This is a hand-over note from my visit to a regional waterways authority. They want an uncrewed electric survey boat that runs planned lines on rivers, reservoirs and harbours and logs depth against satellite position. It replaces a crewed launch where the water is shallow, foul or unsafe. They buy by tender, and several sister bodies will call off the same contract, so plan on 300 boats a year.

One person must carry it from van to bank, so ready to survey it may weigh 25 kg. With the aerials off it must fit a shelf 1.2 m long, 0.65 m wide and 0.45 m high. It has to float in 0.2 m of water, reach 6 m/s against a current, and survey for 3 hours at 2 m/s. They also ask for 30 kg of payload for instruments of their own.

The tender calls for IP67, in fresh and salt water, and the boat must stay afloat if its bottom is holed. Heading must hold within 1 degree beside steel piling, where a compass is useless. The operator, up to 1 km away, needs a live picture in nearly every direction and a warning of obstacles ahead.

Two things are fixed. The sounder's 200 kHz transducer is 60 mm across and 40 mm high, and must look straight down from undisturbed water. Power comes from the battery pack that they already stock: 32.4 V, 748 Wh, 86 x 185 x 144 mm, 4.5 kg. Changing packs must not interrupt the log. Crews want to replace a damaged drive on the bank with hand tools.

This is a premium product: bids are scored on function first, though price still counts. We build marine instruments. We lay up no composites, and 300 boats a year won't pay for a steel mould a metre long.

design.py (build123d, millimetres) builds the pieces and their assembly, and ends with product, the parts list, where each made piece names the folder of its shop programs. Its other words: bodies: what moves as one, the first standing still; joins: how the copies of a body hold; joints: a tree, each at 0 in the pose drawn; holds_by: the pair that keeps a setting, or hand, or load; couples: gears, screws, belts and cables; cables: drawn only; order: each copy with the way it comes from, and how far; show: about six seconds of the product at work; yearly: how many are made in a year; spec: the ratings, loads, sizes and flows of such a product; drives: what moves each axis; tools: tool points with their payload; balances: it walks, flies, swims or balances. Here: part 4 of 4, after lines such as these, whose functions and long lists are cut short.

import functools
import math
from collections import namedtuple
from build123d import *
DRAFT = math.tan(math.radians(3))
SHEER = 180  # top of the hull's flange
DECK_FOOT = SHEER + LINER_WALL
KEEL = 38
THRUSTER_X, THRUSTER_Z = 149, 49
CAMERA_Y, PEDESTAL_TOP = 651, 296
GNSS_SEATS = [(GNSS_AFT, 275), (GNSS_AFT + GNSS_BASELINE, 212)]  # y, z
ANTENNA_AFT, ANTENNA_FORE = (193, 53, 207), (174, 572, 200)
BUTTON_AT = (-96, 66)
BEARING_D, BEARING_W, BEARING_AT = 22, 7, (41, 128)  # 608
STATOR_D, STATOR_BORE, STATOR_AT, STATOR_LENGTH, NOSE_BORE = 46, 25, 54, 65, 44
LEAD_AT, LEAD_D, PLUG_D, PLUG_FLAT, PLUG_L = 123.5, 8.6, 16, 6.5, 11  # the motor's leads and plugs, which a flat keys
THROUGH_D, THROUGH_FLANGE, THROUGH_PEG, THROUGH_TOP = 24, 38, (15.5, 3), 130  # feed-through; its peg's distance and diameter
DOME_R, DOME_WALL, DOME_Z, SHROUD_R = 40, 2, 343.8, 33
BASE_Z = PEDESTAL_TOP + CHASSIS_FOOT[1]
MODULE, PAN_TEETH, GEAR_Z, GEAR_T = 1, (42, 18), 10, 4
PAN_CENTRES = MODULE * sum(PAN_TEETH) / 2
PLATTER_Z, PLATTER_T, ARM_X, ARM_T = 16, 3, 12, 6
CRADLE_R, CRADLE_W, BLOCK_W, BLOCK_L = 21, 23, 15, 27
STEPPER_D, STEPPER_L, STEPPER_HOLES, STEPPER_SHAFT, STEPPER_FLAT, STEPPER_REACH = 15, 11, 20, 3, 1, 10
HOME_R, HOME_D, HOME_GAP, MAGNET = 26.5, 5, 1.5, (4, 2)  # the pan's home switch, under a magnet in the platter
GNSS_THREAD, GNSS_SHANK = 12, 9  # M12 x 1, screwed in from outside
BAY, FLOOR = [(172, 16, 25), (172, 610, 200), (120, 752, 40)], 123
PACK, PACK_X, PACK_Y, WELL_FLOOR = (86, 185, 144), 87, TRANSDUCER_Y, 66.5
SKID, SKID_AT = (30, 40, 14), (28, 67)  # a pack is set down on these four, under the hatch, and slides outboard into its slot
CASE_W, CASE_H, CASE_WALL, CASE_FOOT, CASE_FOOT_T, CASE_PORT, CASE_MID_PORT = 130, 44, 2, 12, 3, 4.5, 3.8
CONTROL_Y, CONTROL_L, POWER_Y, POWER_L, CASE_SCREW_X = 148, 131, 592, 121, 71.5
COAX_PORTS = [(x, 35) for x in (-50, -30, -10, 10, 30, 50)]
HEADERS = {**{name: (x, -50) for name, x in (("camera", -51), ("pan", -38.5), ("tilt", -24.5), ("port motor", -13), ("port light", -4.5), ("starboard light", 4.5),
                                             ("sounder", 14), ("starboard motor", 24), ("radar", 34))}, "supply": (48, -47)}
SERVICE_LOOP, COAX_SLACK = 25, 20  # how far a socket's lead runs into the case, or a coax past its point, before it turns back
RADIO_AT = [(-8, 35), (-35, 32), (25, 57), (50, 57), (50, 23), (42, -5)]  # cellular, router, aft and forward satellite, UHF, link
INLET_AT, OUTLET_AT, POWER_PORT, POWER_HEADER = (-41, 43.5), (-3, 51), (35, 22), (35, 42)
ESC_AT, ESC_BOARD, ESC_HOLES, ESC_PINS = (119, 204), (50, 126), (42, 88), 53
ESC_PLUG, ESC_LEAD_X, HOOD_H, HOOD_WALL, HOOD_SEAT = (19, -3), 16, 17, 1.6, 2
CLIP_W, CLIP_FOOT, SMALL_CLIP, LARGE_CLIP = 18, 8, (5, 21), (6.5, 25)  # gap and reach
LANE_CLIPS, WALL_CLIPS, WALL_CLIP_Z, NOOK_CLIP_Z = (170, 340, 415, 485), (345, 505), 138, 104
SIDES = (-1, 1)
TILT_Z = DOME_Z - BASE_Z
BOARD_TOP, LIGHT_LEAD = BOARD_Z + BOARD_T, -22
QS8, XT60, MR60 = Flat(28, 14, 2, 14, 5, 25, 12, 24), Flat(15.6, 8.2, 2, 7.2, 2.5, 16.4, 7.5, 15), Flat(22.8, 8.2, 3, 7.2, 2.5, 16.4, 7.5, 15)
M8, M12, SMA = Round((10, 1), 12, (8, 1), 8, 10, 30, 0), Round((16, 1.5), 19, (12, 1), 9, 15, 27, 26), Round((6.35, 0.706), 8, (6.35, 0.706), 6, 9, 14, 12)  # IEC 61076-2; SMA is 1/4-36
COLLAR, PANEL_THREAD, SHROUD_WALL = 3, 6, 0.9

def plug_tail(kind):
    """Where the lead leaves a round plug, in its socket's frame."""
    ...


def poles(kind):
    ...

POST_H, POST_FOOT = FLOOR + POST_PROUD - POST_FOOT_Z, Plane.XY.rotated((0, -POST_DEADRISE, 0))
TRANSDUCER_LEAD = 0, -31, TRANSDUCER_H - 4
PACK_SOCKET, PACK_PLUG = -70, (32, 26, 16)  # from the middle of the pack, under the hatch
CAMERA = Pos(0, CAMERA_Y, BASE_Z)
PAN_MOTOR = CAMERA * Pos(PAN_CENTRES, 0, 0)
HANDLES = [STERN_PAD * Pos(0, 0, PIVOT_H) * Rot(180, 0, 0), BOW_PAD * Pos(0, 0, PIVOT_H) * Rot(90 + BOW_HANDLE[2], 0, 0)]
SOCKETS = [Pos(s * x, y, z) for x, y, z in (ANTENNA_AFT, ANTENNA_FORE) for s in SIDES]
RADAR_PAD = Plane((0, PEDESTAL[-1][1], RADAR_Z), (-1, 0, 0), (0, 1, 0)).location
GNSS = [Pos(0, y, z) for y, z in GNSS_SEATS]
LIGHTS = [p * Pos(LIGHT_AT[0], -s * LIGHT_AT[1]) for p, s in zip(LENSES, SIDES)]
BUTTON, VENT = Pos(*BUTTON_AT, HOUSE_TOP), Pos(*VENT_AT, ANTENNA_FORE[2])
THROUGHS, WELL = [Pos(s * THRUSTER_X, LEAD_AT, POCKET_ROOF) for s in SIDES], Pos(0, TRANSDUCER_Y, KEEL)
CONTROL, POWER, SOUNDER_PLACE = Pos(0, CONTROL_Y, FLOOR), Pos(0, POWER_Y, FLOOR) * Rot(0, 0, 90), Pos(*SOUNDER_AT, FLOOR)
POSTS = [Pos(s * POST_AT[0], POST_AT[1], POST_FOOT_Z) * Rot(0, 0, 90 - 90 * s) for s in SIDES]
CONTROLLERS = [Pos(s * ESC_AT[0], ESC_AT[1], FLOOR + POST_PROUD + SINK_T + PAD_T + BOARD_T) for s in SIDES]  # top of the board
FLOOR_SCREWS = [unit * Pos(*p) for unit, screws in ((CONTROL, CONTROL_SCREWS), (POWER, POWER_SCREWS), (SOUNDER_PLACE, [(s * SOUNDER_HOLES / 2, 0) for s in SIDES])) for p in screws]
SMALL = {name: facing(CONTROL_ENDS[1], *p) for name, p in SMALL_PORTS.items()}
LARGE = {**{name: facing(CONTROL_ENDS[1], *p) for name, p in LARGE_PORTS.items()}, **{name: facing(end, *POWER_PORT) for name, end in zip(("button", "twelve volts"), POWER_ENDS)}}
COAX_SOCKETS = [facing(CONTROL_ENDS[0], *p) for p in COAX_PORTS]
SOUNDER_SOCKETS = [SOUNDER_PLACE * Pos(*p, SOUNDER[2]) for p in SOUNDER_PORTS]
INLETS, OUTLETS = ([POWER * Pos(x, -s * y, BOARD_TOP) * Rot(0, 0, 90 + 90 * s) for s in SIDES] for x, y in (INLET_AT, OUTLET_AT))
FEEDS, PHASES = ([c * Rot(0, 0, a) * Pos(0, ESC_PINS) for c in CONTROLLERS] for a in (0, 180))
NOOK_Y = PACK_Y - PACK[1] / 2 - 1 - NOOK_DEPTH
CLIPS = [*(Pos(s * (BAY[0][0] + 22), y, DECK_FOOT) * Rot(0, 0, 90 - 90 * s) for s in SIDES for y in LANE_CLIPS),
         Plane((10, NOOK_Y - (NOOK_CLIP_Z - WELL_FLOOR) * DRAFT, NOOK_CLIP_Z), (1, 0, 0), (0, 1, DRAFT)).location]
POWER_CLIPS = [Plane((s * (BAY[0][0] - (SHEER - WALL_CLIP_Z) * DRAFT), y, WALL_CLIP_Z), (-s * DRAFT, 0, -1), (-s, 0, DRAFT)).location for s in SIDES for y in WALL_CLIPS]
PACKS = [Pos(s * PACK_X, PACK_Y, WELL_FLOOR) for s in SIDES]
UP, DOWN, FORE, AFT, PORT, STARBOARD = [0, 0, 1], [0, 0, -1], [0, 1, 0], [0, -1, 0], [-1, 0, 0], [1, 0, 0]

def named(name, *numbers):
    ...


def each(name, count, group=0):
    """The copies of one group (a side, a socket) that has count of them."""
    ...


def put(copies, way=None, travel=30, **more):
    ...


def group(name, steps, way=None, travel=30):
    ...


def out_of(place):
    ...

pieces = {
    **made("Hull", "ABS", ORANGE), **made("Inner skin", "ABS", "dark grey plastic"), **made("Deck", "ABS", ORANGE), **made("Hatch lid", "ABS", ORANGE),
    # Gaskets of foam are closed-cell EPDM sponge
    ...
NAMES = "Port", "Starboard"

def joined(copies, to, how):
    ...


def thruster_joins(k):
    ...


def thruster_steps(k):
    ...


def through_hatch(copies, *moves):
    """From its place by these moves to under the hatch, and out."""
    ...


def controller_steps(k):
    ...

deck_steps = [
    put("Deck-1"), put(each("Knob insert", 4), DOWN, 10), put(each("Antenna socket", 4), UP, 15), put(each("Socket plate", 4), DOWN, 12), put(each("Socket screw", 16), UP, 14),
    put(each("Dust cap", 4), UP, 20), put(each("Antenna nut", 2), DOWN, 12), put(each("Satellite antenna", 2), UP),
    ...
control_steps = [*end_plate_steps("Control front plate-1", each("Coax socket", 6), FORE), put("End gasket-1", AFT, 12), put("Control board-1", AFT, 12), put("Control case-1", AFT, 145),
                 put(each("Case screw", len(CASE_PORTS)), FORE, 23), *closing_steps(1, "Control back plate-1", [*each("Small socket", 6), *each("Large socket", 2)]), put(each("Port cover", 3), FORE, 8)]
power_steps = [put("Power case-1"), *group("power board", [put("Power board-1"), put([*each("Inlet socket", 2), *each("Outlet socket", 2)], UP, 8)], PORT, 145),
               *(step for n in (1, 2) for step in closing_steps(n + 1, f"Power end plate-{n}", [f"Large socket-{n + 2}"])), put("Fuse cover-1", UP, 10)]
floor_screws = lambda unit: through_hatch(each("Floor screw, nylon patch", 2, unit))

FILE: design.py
equipment_steps = [
    {"group": "transducer", "steps": [put("Transducer-1"), put(each("Transducer O-ring", 1, 1), DOWN, 25), put(each("Transducer O-ring", 1), DOWN, 15)]},
    through_hatch("@transducer", (0, 0, 60)), through_hatch(each("Transducer screw", 3), (0, 0, 40)),
    *(step for k, s in enumerate(SIDES) for step in (
        through_hatch(f"Inboard plug-{k + 1}", (0, 0, 15), (-s * THRUSTER_X, 0, 0), (0, 100, 0)),
        {"group": f"motor controller {k + 1}", "steps": controller_steps(k)}, through_hatch(f"@motor controller {k + 1}", (0, 0, 2), (-s * ESC_AT[0], 0, 0), (0, 50, 0)),
        through_hatch(each("Sink screw, nylon patch", 2, k)),
        through_hatch(f"Phase plug-{k + 1}", (0, -10, 0), (-s * ESC_AT[0], 0, 0), (0, 100, 0)), through_hatch(f"Feed plug-{k + 1}", (0, 10, 0), (-s * ESC_AT[0], 0, 0)))),
    {"group": "main control", "steps": control_steps}, through_hatch("@main control", (0, 110, 0)), floor_screws(0),
    *(through_hatch(plug, (0, -12, 0), (0, 0, 60), (0, 170, 0)) for plug in (*each("Small plug", 6), *each("Large plug", 2))), through_hatch(each("Coax plug", 6), (0, 8, 0)),
    {"group": "power box", "steps": power_steps}, through_hatch("@power box", (0, -200, 0)), floor_screws(1),
    *(through_hatch(plug, (s * 14, 0, 0), (0, 0, 42), (-s * 60, 0, 0), (0, -190, 0)) for k, s in enumerate(SIDES) for plug in (f"Large plug-{k + 3}", f"Outlet plug-{k + 1}", f"Inlet plug-{k + 1}")),
    through_hatch("Echo sounder-1"), floor_screws(2), through_hatch(named("Small plug", 7, 8))]
order = [
    put("Hull-1"), put([*each("Mount insert", 8), *each("Motor feed-through", 2), "Transducer well-1"], UP, 20), *(put(f"Heat post-{n}", out_of(p * POST_FOOT.location), 20) for n, p in enumerate(POSTS, 1)),
    put("Buoyancy foam-1", in_place="poured"),  # it rises against a waxed form of the inner skin, which is lifted out again
    *group("inner skin", [put("Inner skin-1"), put([*each("Floor insert", len(FLOOR_SCREWS)), "Test plug nut-1"], DOWN, 10), put([*each("Strap anchor", 4), *each("Case keeper", 4), "Test plug-1"], UP, 10),
                          *(put(f"{name}-{n}", out_of(p), 8) for name, places in (("Cable clip", CLIPS), ("Power clip", POWER_CLIPS)) for n, p in enumerate(places, 1))], UP, 130),
    *group("deck", deck_steps, UP, 40), put("Rub rail-1", in_place="wound"),  # pushed onto the flange bit by bit, all round
    put("Bow fender-1", FORE, 190),
    *(step for k in (0, 1) for step in (*group(f"{NAMES[k].lower()} thruster", thruster_steps(k), DOWN, 70), put(each("Mount screw, nylon patch", 4, k), DOWN, 110),
                                        put(f"{NAMES[k]} guard-1", DOWN, 60), put(each("Guard screw, thread lock", 2, k), DOWN, 45))),
    *equipment_steps,
    *(through_hatch(f"Battery pack-{k + 1}", (0, 0, SKID[2] + 0.5), (-s * PACK_X, 0, 0), (0, 0, 20)) for k, s in enumerate(SIDES)),
    *(through_hatch(f"Pack plug-{k + 1}", (0, 0, 15), (-s * 20, 0, 0)) for k, s in enumerate(SIDES)),
    through_hatch("Pack chock-1"), put(each("Pack strap", 2), in_place="tied"), put("Hatch gasket-1", UP, 10),
    *group("hatch", [put("Hatch lid-1"), put("Lid core-1", in_place="poured"), put("Lid plate-1", DOWN, 25)], UP, 25), put(each("Wing knob", 4), UP, 25),
    put([*each("Spring foot", 3), "Whip antenna-1"], UP, 12), put(["Cellular antenna-1", *each("Link antenna", 2)], UP, 14)]


def lead(d, finish, *corners, then=()):
    """A cable of the boat along straight runs, bent at 3.5 diameters or more at each corner; then: its points on moving links."""
    points = [Vector(*p) for p in corners]
    ways = [(b - a).normalized() for a, b in zip(points, points[1:])]
    through = [(points[0], ways[0])]
    for corner, a, b in zip(points[1:], ways, ways[1:]):
        back = 3.5 * d * math.tan(math.radians(a.get_angle(b)) / 2) + 0.5
        through += [(corner - a * back, a), (corner + b * back, b)]
    through.append((points[-1], ways[-1]))
    return {"d": d, "finish": finish, "through": [*(["boat", list(p), list(way)] for p, way in through), *then]}


def spot(place, x=0, y=0, z=0):
    return tuple((place * Pos(x, y, z)).position)


LANE_Z, LANE_PITCH, PACK_TOP, HUB_TOP = DECK_FOOT + 2.3, 3.9, WELL_FLOOR + PACK[2], PLATTER_Z + PLATTER_T
CABLE, COAX = "black rubber", "#b08060 plastic"
PACK_CORE, FEED_CORE, PHASE_CORE = 6.2, 4.8, 3.5  # 10 and 6 mm2 in silicone, 4 mm2 in PTFE
POLES = {1: "red rubber", -1: CABLE}  # plus and minus


def flat_tail(place, kind, x, beyond=0.0):
    """On a core that leaves a flat plug."""
    return spot(place, x, kind.length + kind.tail + beyond, kind.high / 2)


def on_wall(side, z):
    """The x of a core in the clips on the bay's wall."""
    return side * (BAY[0][0] - (SHEER - z) * DRAFT - LARGE_CLIP[0] / 2)


def pack_lead(k, pole):
    """Aft from the pack in a slack loop, and forward through the clips to the power box."""
    side, dx = SIDES[k], pole * QS8.pitch / 2
    z, high = WALL_CLIP_Z + 1 + 2 * FEED_CORE + PACK_CORE * (1 + pole / 2), PACK_TOP + PACK_PLUG[2] / 2
    (x, y, _), end = spot(PACKS[k], dx, PACK_SOCKET - PACK_PLUG[1] / 2), flat_tail(INLETS[k], QS8, dx)
    loop = y - 29 + side * dx
    return lead(PACK_CORE, POLES[pole], (x, y, high), (x, loop, high), (on_wall(side, z), loop, z), (on_wall(side, z), end[1], z), (side * 135, end[1], z), flat_tail(INLETS[k], QS8, dx, 10), end)


def motor_feed(k, pole):
    """Aft through the same clips, to the motor controller."""
    side, dx = SIDES[k], pole * XT60.pitch / 2
    z, start = WALL_CLIP_Z + 1 + FEED_CORE * (1 + pole / 2), flat_tail(OUTLETS[k], XT60, -dx)
    turn = flat_tail(FEEDS[k], XT60, dx, 20.5 - side * dx * 0.7)
    return lead(FEED_CORE, POLES[pole], start, flat_tail(OUTLETS[k], XT60, -dx, 10), (on_wall(side, z), start[1], z), (on_wall(side, z), turn[1], z), turn, flat_tail(FEEDS[k], XT60, dx))


def phase_lead(k, n):
    """In a slack loop from the controller to the feed-through, and on into the motor."""
    x, (dx, dy) = poles(MR60)[n], ((-1.8, -1.05), (0, 2.1), (1.8, -1.05))[n]
    turn, high = flat_tail(PHASES[k], MR60, x, 20), THROUGH_TOP + 33 + 4 * n
    down = lambda y, z: (SIDES[k] * THRUSTER_X + dx, y, z)
    return lead(PHASE_CORE, ("red rubber", "yellow rubber", "blue rubber")[n], flat_tail(PHASES[k], MR60, x), turn, (*turn[:2], high),
                down(LEAD_AT + dy, high), down(LEAD_AT + dy, THRUSTER_Z + 19), down(STATOR_AT + STATOR_LENGTH + 1, THRUSTER_Z + 13))


def lane(side, k, y, dz=0.0):
    """On the flange of the inner skin, where the cables lie side by side under their clips."""
    return side * (BAY[0][0] + 4 + k * LANE_PITCH), y, LANE_Z + dz


def from_small(name, high):
    """From that plug behind the main control, up to that height."""
    turn = spot(SMALL[name], z=plug_tail(M8)[2] + 12)
    return [spot(SMALL[name], *plug_tail(M8)), turn, (*turn[:2], high)]


def from_angled(socket, kind, high, dx=0.0, dy=0.0):
    x, y, z = spot(socket, *plug_tail(kind))
    return [(x + dx, y + dy, z), (x + dx, y + dy, high)]


def forward(start, side, k, y, dz=0.0):
    """From behind the main control outboard, and forward in that lane."""
    _, at, high = start[-1]
    return [*start, (side * (135 + 4 * k), at, high), lane(side, k, 140 - 4 * k, dz), lane(side, k, y, dz)]


def from_coax(port, side, k, y):
    """From before the main control over the motor controller, and forward in that lane."""
    start = from_angled(COAX_SOCKETS[port], SMA, 200 + 2 * k)
    return [*start, (side * 140, start[-1][1], start[-1][2]), lane(side, k, 310), lane(side, k, y)]


def service_loop(socket, case, length, at):
    """A socket's own lead: in over its header, back under the ceiling, and down into the header's mouth."""
    (x, y), high, low = at, CASE_H - 6.5, BOARD_TOP + 2.2
    back = math.copysign(length / 2 - 4, y)
    return lead(2, CABLE, spot(socket, z=-PANEL_THREAD), spot(socket, z=-PANEL_THREAD - SERVICE_LOOP),
                spot(case, x, back - math.copysign(SERVICE_LOOP, y), high), spot(case, x, back, high), spot(case, x, back, low), spot(case, x, y, low))


def coax_pigtail(k):
    """An aerial socket's own lead: in past its point on the board, and back to it."""
    (x, y), (port_x, high) = RADIO_AT[k], COAX_PORTS[k]
    return lead(1.2, COAX, spot(COAX_SOCKETS[k], z=-PANEL_THREAD), spot(CONTROL, port_x, y - COAX_SLACK, high), spot(CONTROL, x, y - COAX_SLACK, BOARD_TOP + 9), spot(CONTROL, x, y, BOARD_TOP + 2))


def controller_lead(k):
    """From the main control in under the hood."""
    at = lambda x, y, z: spot(CONTROLLERS[k], x, y, z)
    start, (x, y, z) = from_small(f"{NAMES[k].lower()} motor", 176), at(ESC_LEAD_X, -ESC_BOARD[1] / 2, 3)
    return lead(3, CABLE, *start, (x, start[-1][1], 176), (x, 80, z), (x, y + 2, z), at(13.5, -ESC_HOLES[1] / 2, 9), at(ESC_PLUG[0], ESC_PLUG[1] - 12, 9), at(*ESC_PLUG, 3))


def camera_lead(k, end, then=()):
    """One of the four that share the camera's plug, up the pedestal to that place under the camera."""
    a, b = (k % 2 - 0.5) * 2.1, (k // 2 - 0.5) * 2.1
    start = from_angled(LARGE["camera"], M12, 197 + b, b, a)
    return lead(2, CABLE, *forward(start, -1, 2.5 - a / LANE_PITCH, 600, b), (-120, CAMERA_Y + 3 * k, 200), (*end[:2], 215 - 3 * k), end, then=then)


def on(body, x, y, z, way):
    return [body, list(spot(CAMERA, x, y, z)), list(way)]


def over_sounder(port):
    x, y, z = spot(SOUNDER_SOCKETS[port], *plug_tail(M8))
    return [(x, y, z + 20), (x, y, z)]


NOOK_LEAD = [(0, NOOK_Y + 2.6 - (z - WELL_FLOOR) * DRAFT, z) for z in (KEEL + TRANSDUCER_LEAD[2], over_sounder(1)[0][2])]
# Rails
#   32.4 V, 58 A rated, 88 A peak   each pack through plugs of 110 A, two 50 A fuses in parallel and an ideal diode to the bus of the power board, where a chopper
#                       burns what the drives give back above 41 V. The main control reads each pack's volts, and halves the thrust while one is out
#   32.4 V, 2 x 29 A rated, 44 A peak   from the bus through a 60 A fuse and a soft-starting switch to each motor controller (1.06 and 1.6 N m at 85 %)
#   12 V, 3 A           converter on the power board, behind the power button, which so also opens both switches and cuts the drives
#   5 V, 1 A; 3.3 V, 1.4 A; 3.8 V, 0.7 A   converters on the control board
# Loads
#   propeller motors    six-step bridge on each motor controller, sensorless; three leads through the feed-through; throttle and telemetry from control J2 and J3
#   pan and tilt steppers   one bridge chip each on the control board, J4 and J5; 5 V. The pan's home is the switch under the yoke, the tilt's that in its stepper
#   camera module       5 V and high-speed USB to the router, J6; it and the tilt stepper are fed through the hollow hub
#   survey log          8 GB of flash on the router's SD bus, U11
#   radar               12 V fused at 0.5 A, and RS-485, J7;  echo sounder: 12 V fused at 1.25 A, and RS-232, J8, with its own lead to the transducer
#   each lead to a stepper, sensor, light or button is one sheathed cable with all its cores
#   side lights         12 V fused at 0.25 A, switched, J9 and J10;  six aerials: coax from their radios on the control board
cables = [
    *(way(k, pole) for way in (pack_lead, motor_feed) for k in (0, 1) for pole in POLES),
    *(phase_lead(k, n) for k in (0, 1) for n in range(3)),
    lead(4, CABLE, *from_angled(LARGE["button"], M12, 196), (-150, 627, 196), lane(-1, 4, 570), lane(-1, 4, 140), (-150, 80, 205), (*BUTTON_AT, 205), spot(BUTTON, z=-30)),
    lead(4, "red rubber", *forward(from_angled(LARGE["supply"], M12, 198), 1, 4, 570), (150, 627, 196), *from_angled(LARGE["twelve volts"], M12, 196)[::-1]),
    *(controller_lead(k) for k in (0, 1)),
    lead(3, CABLE, *from_small("sounder", 200), (-10, 205, 215), (20, *over_sounder(0)[0][1:]), *over_sounder(0)),
    lead(5, CABLE, spot(WELL, *TRANSDUCER_LEAD), *NOOK_LEAD, *over_sounder(1)),
    *(lead(3, CABLE, *forward(from_small(f"{name.lower()} light", 188), s, 1, 590), (s * 160, 670, LANE_Z + 4), spot(light, LIGHT_LEAD, 0, -24), spot(light, LIGHT_LEAD, 0, -0.3))
      for s, name, light in zip(SIDES, NAMES, LIGHTS)),
    lead(3, CABLE, *forward(from_small("radar", 192), 1, 2, 600), (120, 660, 200), (0, 695, 215), spot(RADAR_PAD, z=-22), spot(RADAR_PAD, z=-8)),
    camera_lead(0, spot(PAN_MOTOR, z=-STEPPER_L)), camera_lead(3, spot(CAMERA, 0, -HOME_R, -2)),
    camera_lead(1, spot(CAMERA, 1.5, 0, -60), [on("pan link", 1.5, 0, HUB_TOP - 3, UP), on("pan link", 1.5, -8, HUB_TOP + 5, AFT), on("pan link", 1.5, -10, HUB_TOP + 5, AFT),
                                               on("pan link", 9.5, -18, HUB_TOP + 5, STARBOARD), on("pan link", 12, -18, HUB_TOP + 5, STARBOARD), on("pan link", 23, -16.5, HUB_TOP + 14, UP),
                                               on("pan link", 23, -9, TILT_Z, FORE), on("pan link", 23, -STEPPER_D / 2, TILT_Z, FORE)]),
    camera_lead(2, spot(CAMERA, -1.5, 0, -60), [on("pan link", -1.5, 0, HUB_TOP - 3, UP), on("tilt link", -1.5, CRADLE_R - BLOCK_L - 8, TILT_Z - 7, UP),
                                                on("tilt link", -1.5, CRADLE_R - BLOCK_L - 1, TILT_Z, FORE)]),
    *(lead(2.8, COAX, *from_angled(COAX_SOCKETS[port], SMA, 192), (s * 120, 222, 194), (s * 200, 125, 194), (s * ANTENNA_AFT[0], 90, LANE_Z), (s * ANTENNA_AFT[0], ANTENNA_AFT[1], LANE_Z), spot(socket, z=-12))
      for s, port, socket in zip(SIDES, (0, 5), SOCKETS)),
    *(lead(2.8, COAX, *from_coax(port, s, 0, 501), spot(socket, -s * 26, -45, -10), spot(socket, -s * 26, 0, -10), spot(socket, -s * 6, 0, -10)) for s, port, socket in zip(SIDES, (1, 4), SOCKETS[2:])),
    lead(2.8, COAX, *from_angled(COAX_SOCKETS[2], SMA, 225), spot(GNSS[0], z=-45), spot(GNSS[0], z=-GNSS_SHANK)),
    lead(2.8, COAX, *from_coax(3, 1, 3, 610), (150, 745, LANE_Z), (0, GNSS_SEATS[1][0], LANE_Z), spot(GNSS[1], z=-GNSS_SHANK)),
    *(service_loop(socket, CONTROL, CONTROL_L, HEADERS[name]) for name, socket in SMALL.items()),
    *(service_loop(LARGE[socket], CONTROL, CONTROL_L, HEADERS[name]) for socket, name in (("supply", "supply"), ("camera", "pan"), ("camera", "tilt"), ("camera", "camera"))),
    *(service_loop(LARGE[name], POWER, POWER_L, (POWER_HEADER[0], -s * POWER_HEADER[1])) for s, name in zip(SIDES, ("button", "twelve volts"))),
    *(coax_pigtail(k) for k in range(len(COAX_PORTS))),
]

DRIVE_SPEED = 7200 * 6  # degrees a second
product = {
    "name": "Uncrewed hydrographic survey boat",
    "yearly": 300,
    "pieces": pieces,
    "bodies": {
        "boat": ["Hull-1"],
        **{f"{NAMES[k].lower()} rotor": [*(f"{name}-{k + 1}" for name in ("Propeller shaft", "Motor rotor", "Shaft circlip", "Drive pin", "Propeller washer", "Propeller nut")),
                                         *each("Shaft bearing inner ring", 2, k), f"{NAMES[k]} propeller-1"] for k in (0, 1)},
        "pan link": ["Camera yoke-1", "Camera shroud-1", "Pan bearing inner ring-1", "Stepper case-2", *each("Stepper screw", 2, 1), "Home magnet-1"],
        "tilt link": ["Camera cradle-1", "Camera block-1", "Tilt pin-1", "Stepper shaft-2"],
        "pan pinion": ["Pan pinion-1", "Stepper shaft-1"],
        "stern handle": each("Handle half", 2),
        "bow handle": each("Handle half", 2, 1),
    },
    "joins": [
        *joined(["Inner skin-1", "Transducer well-1", "Rub rail-1", *each("Mount insert", 8), *each("Motor feed-through", 2), *each("Heat post", 2)], "Hull-1", "glue"),
        *joined(["Deck-1", "Transducer well-1", "Test plug nut-1", *each("Motor feed-through", 2), *each("Heat post", 2), *each("Floor insert", len(FLOOR_SCREWS))], "Inner skin-1", "glue"),
        *joined([*each("Strap anchor", 4), *each("Case keeper", 4), *each("Cable clip", len(CLIPS)), *each("Power clip", len(POWER_CLIPS))], "Inner skin-1", "glue"),
        *joined(["Hatch gasket-1", "Port lens-1", "Starboard lens-1", *each("Light board", 2), *each("Knob insert", 4)], "Deck-1", "glue"),
        *joined([*each("Backing plate", 4), *each("Socket plate", 4), *each("Antenna nut", 2)], "Deck-1", "glue"),
        *joined([*each("Antenna socket", 4), "Radar-1", *each("Handle bracket", 4)], "Deck-1", "glue"),  # a bed of sealant; the screws hold them
        ["Bow fender-1", "Rub rail-1", "glue"], ["Lid plate-1", "Hatch lid-1", "glue"],
        *joined(["Hatch lid-1", "Lid plate-1"], "Lid core-1", "glue"), *joined(["Hull-1", "Inner skin-1"], "Buoyancy foam-1", "glue"),  # foam bonds to what it rises in
        *thruster_joins(0), *thruster_joins(1),
        *joined(each("Port cover", 3), "Control front plate-1", "press"), ["Fuse cover-1", "Power case-1", "press"],
        *joined([*each("Inlet socket", 2), *each("Outlet socket", 2)], "Power board-1", "solder"),
        *([f"{name} socket-{n}", f"Motor controller board-{n}", "solder"] for name in ("Feed", "Phase") for n in (1, 2)),
        *([f"{plug}-{n}", f"{socket}-{n}", "press"] for n in (1, 2) for plug, socket in (  # their sprung contacts grip
            ("Pack plug", "Battery pack"), ("Inboard plug", "Motor feed-through"), *((f"{name} plug", f"{name} socket") for name in ("Inlet", "Outlet", "Feed", "Phase")))),
        *(j for k in (0, 1) for j in joined(each("Strap anchor", 2, k), f"Pack strap-{k + 1}", "tie")),  # looped through, and held by a cam buckle
        *joined([*each("Battery pack", 2), "Pack chock-1"], "Inner skin-1", "rests"),  # the two straps pull them down into their slots and together
        *([f"Dust cap-{n}", f"Antenna socket-{n}", "press"] for n in range(1, 5)),
        *([*each("Handle half", 2, k), "weld"] for k in (0, 1)),  # on a hot plate; the melt allowance is left off
        ["Camera dome-1", "Camera base-1", "glue"], *joined(["Pan bearing outer ring-1", "Home switch-1"], "Camera chassis-1", "glue"), ["Pan pinion-1", "Stepper shaft-1", "glue"],
        *joined(["Pan bearing inner ring-1", "Camera shroud-1", "Home magnet-1"], "Camera yoke-1", "glue"), *joined(["Camera block-1", "Tilt pin-1"], "Camera cradle-1", "glue"),
    ],
    "joints": [
        *({"name": f"{NAMES[k].lower()} propeller", "type": "hinge", "on": "boat", "moves": f"{NAMES[k].lower()} rotor", "at": [s * THRUSTER_X, BEARING_AT[0], THRUSTER_Z], "axis": FORE} for k, s in enumerate(SIDES)),
        {"name": "camera pan", "type": "hinge", "on": "boat", "moves": "pan link", "at": [0, CAMERA_Y, BASE_Z + GEAR_Z], "axis": UP, "range": [-177.5, 177.5]},
        {"name": "camera tilt", "type": "hinge", "on": "pan link", "moves": "tilt link", "at": [0, CAMERA_Y, DOME_Z], "axis": STARBOARD, "range": [-5, 85]},
        {"name": "pan pinion", "type": "hinge", "on": "boat", "moves": "pan pinion", "at": [PAN_CENTRES, CAMERA_Y, BASE_Z], "axis": UP},
        {"name": "stern handle", "type": "hinge", "on": "boat", "moves": "stern handle", "at": list(HANDLES[0].position), "axis": PORT, "range": [-3, 165], "holds_by": ["Friction washer-1", "Handle half-1"]},
        {"name": "bow handle", "type": "hinge", "on": "boat", "moves": "bow handle", "at": list(HANDLES[1].position), "axis": PORT, "range": [-50, 93], "holds_by": ["Friction washer-5", "Handle half-3"]},
    ],
    "couples": [{"follows": "pan pinion", "drive": "camera pan", "ratio": -PAN_TEETH[0] / PAN_TEETH[1], "between": ["Pan pinion-1", "Camera yoke-1"]}],
    "drives": [
        *({"joint": f"{NAMES[k].lower()} propeller", "by": [f"Motor stator-{k + 1}", f"Motor rotor-{k + 1}"], "rated": 1.06, "peak": 1.6, "speed": DRIVE_SPEED} for k in (0, 1)),
        {"joint": "camera pan", "by": ["Stepper case-1", "Stepper shaft-1"], "rated": 0.06, "peak": 0.08, "speed": 45},
        {"joint": "camera tilt", "by": ["Stepper case-2", "Stepper shaft-2"], "rated": 0.03, "peak": 0.04, "speed": 60},
    ],
    # An extra instrument's case takes the chock's place between the packs, under their straps
    "tools": [{"on": "Inner skin-1", "at": [0, PACK_Y, WELL_FLOOR + SKID[2]], "payload_kg": 30}],
    "balances": True,  # it swims
    "cables": cables,
    "order": order,
    "show": [
        {"move": {"port propeller": -1080, "starboard propeller": 1080, "camera pan": 110}, "seconds": 2, "steady": True},
        {"move": {"port propeller": -2160, "starboard propeller": 2160, "camera pan": -110, "camera tilt": 55}, "seconds": 2, "steady": True},
        {"move": {"port propeller": -1440, "starboard propeller": 2880, "camera pan": 0, "camera tilt": 0}, "seconds": 1.5, "steady": True},
        {"move": {"stern handle": 100}, "seconds": 1},
    ],
    "spec": {
        "size": [550, 1050, None],
        "grams": 19840,
        "volts": 32.4, "watts": 300, "run_hours": 3, "ip": 67, "use": "boat, outdoor, wet", "rpm": 7200,
        "loads": [*({"on": f"Handle half-{n}", "newtons": 220, "way": UP} for n in (1, 3)),  # the whole boat on one handle
                  *({"on": f"{name} propeller-1", "newtons": 150, "way": FORE} for name in NAMES)],  # bollard thrust
    },
}
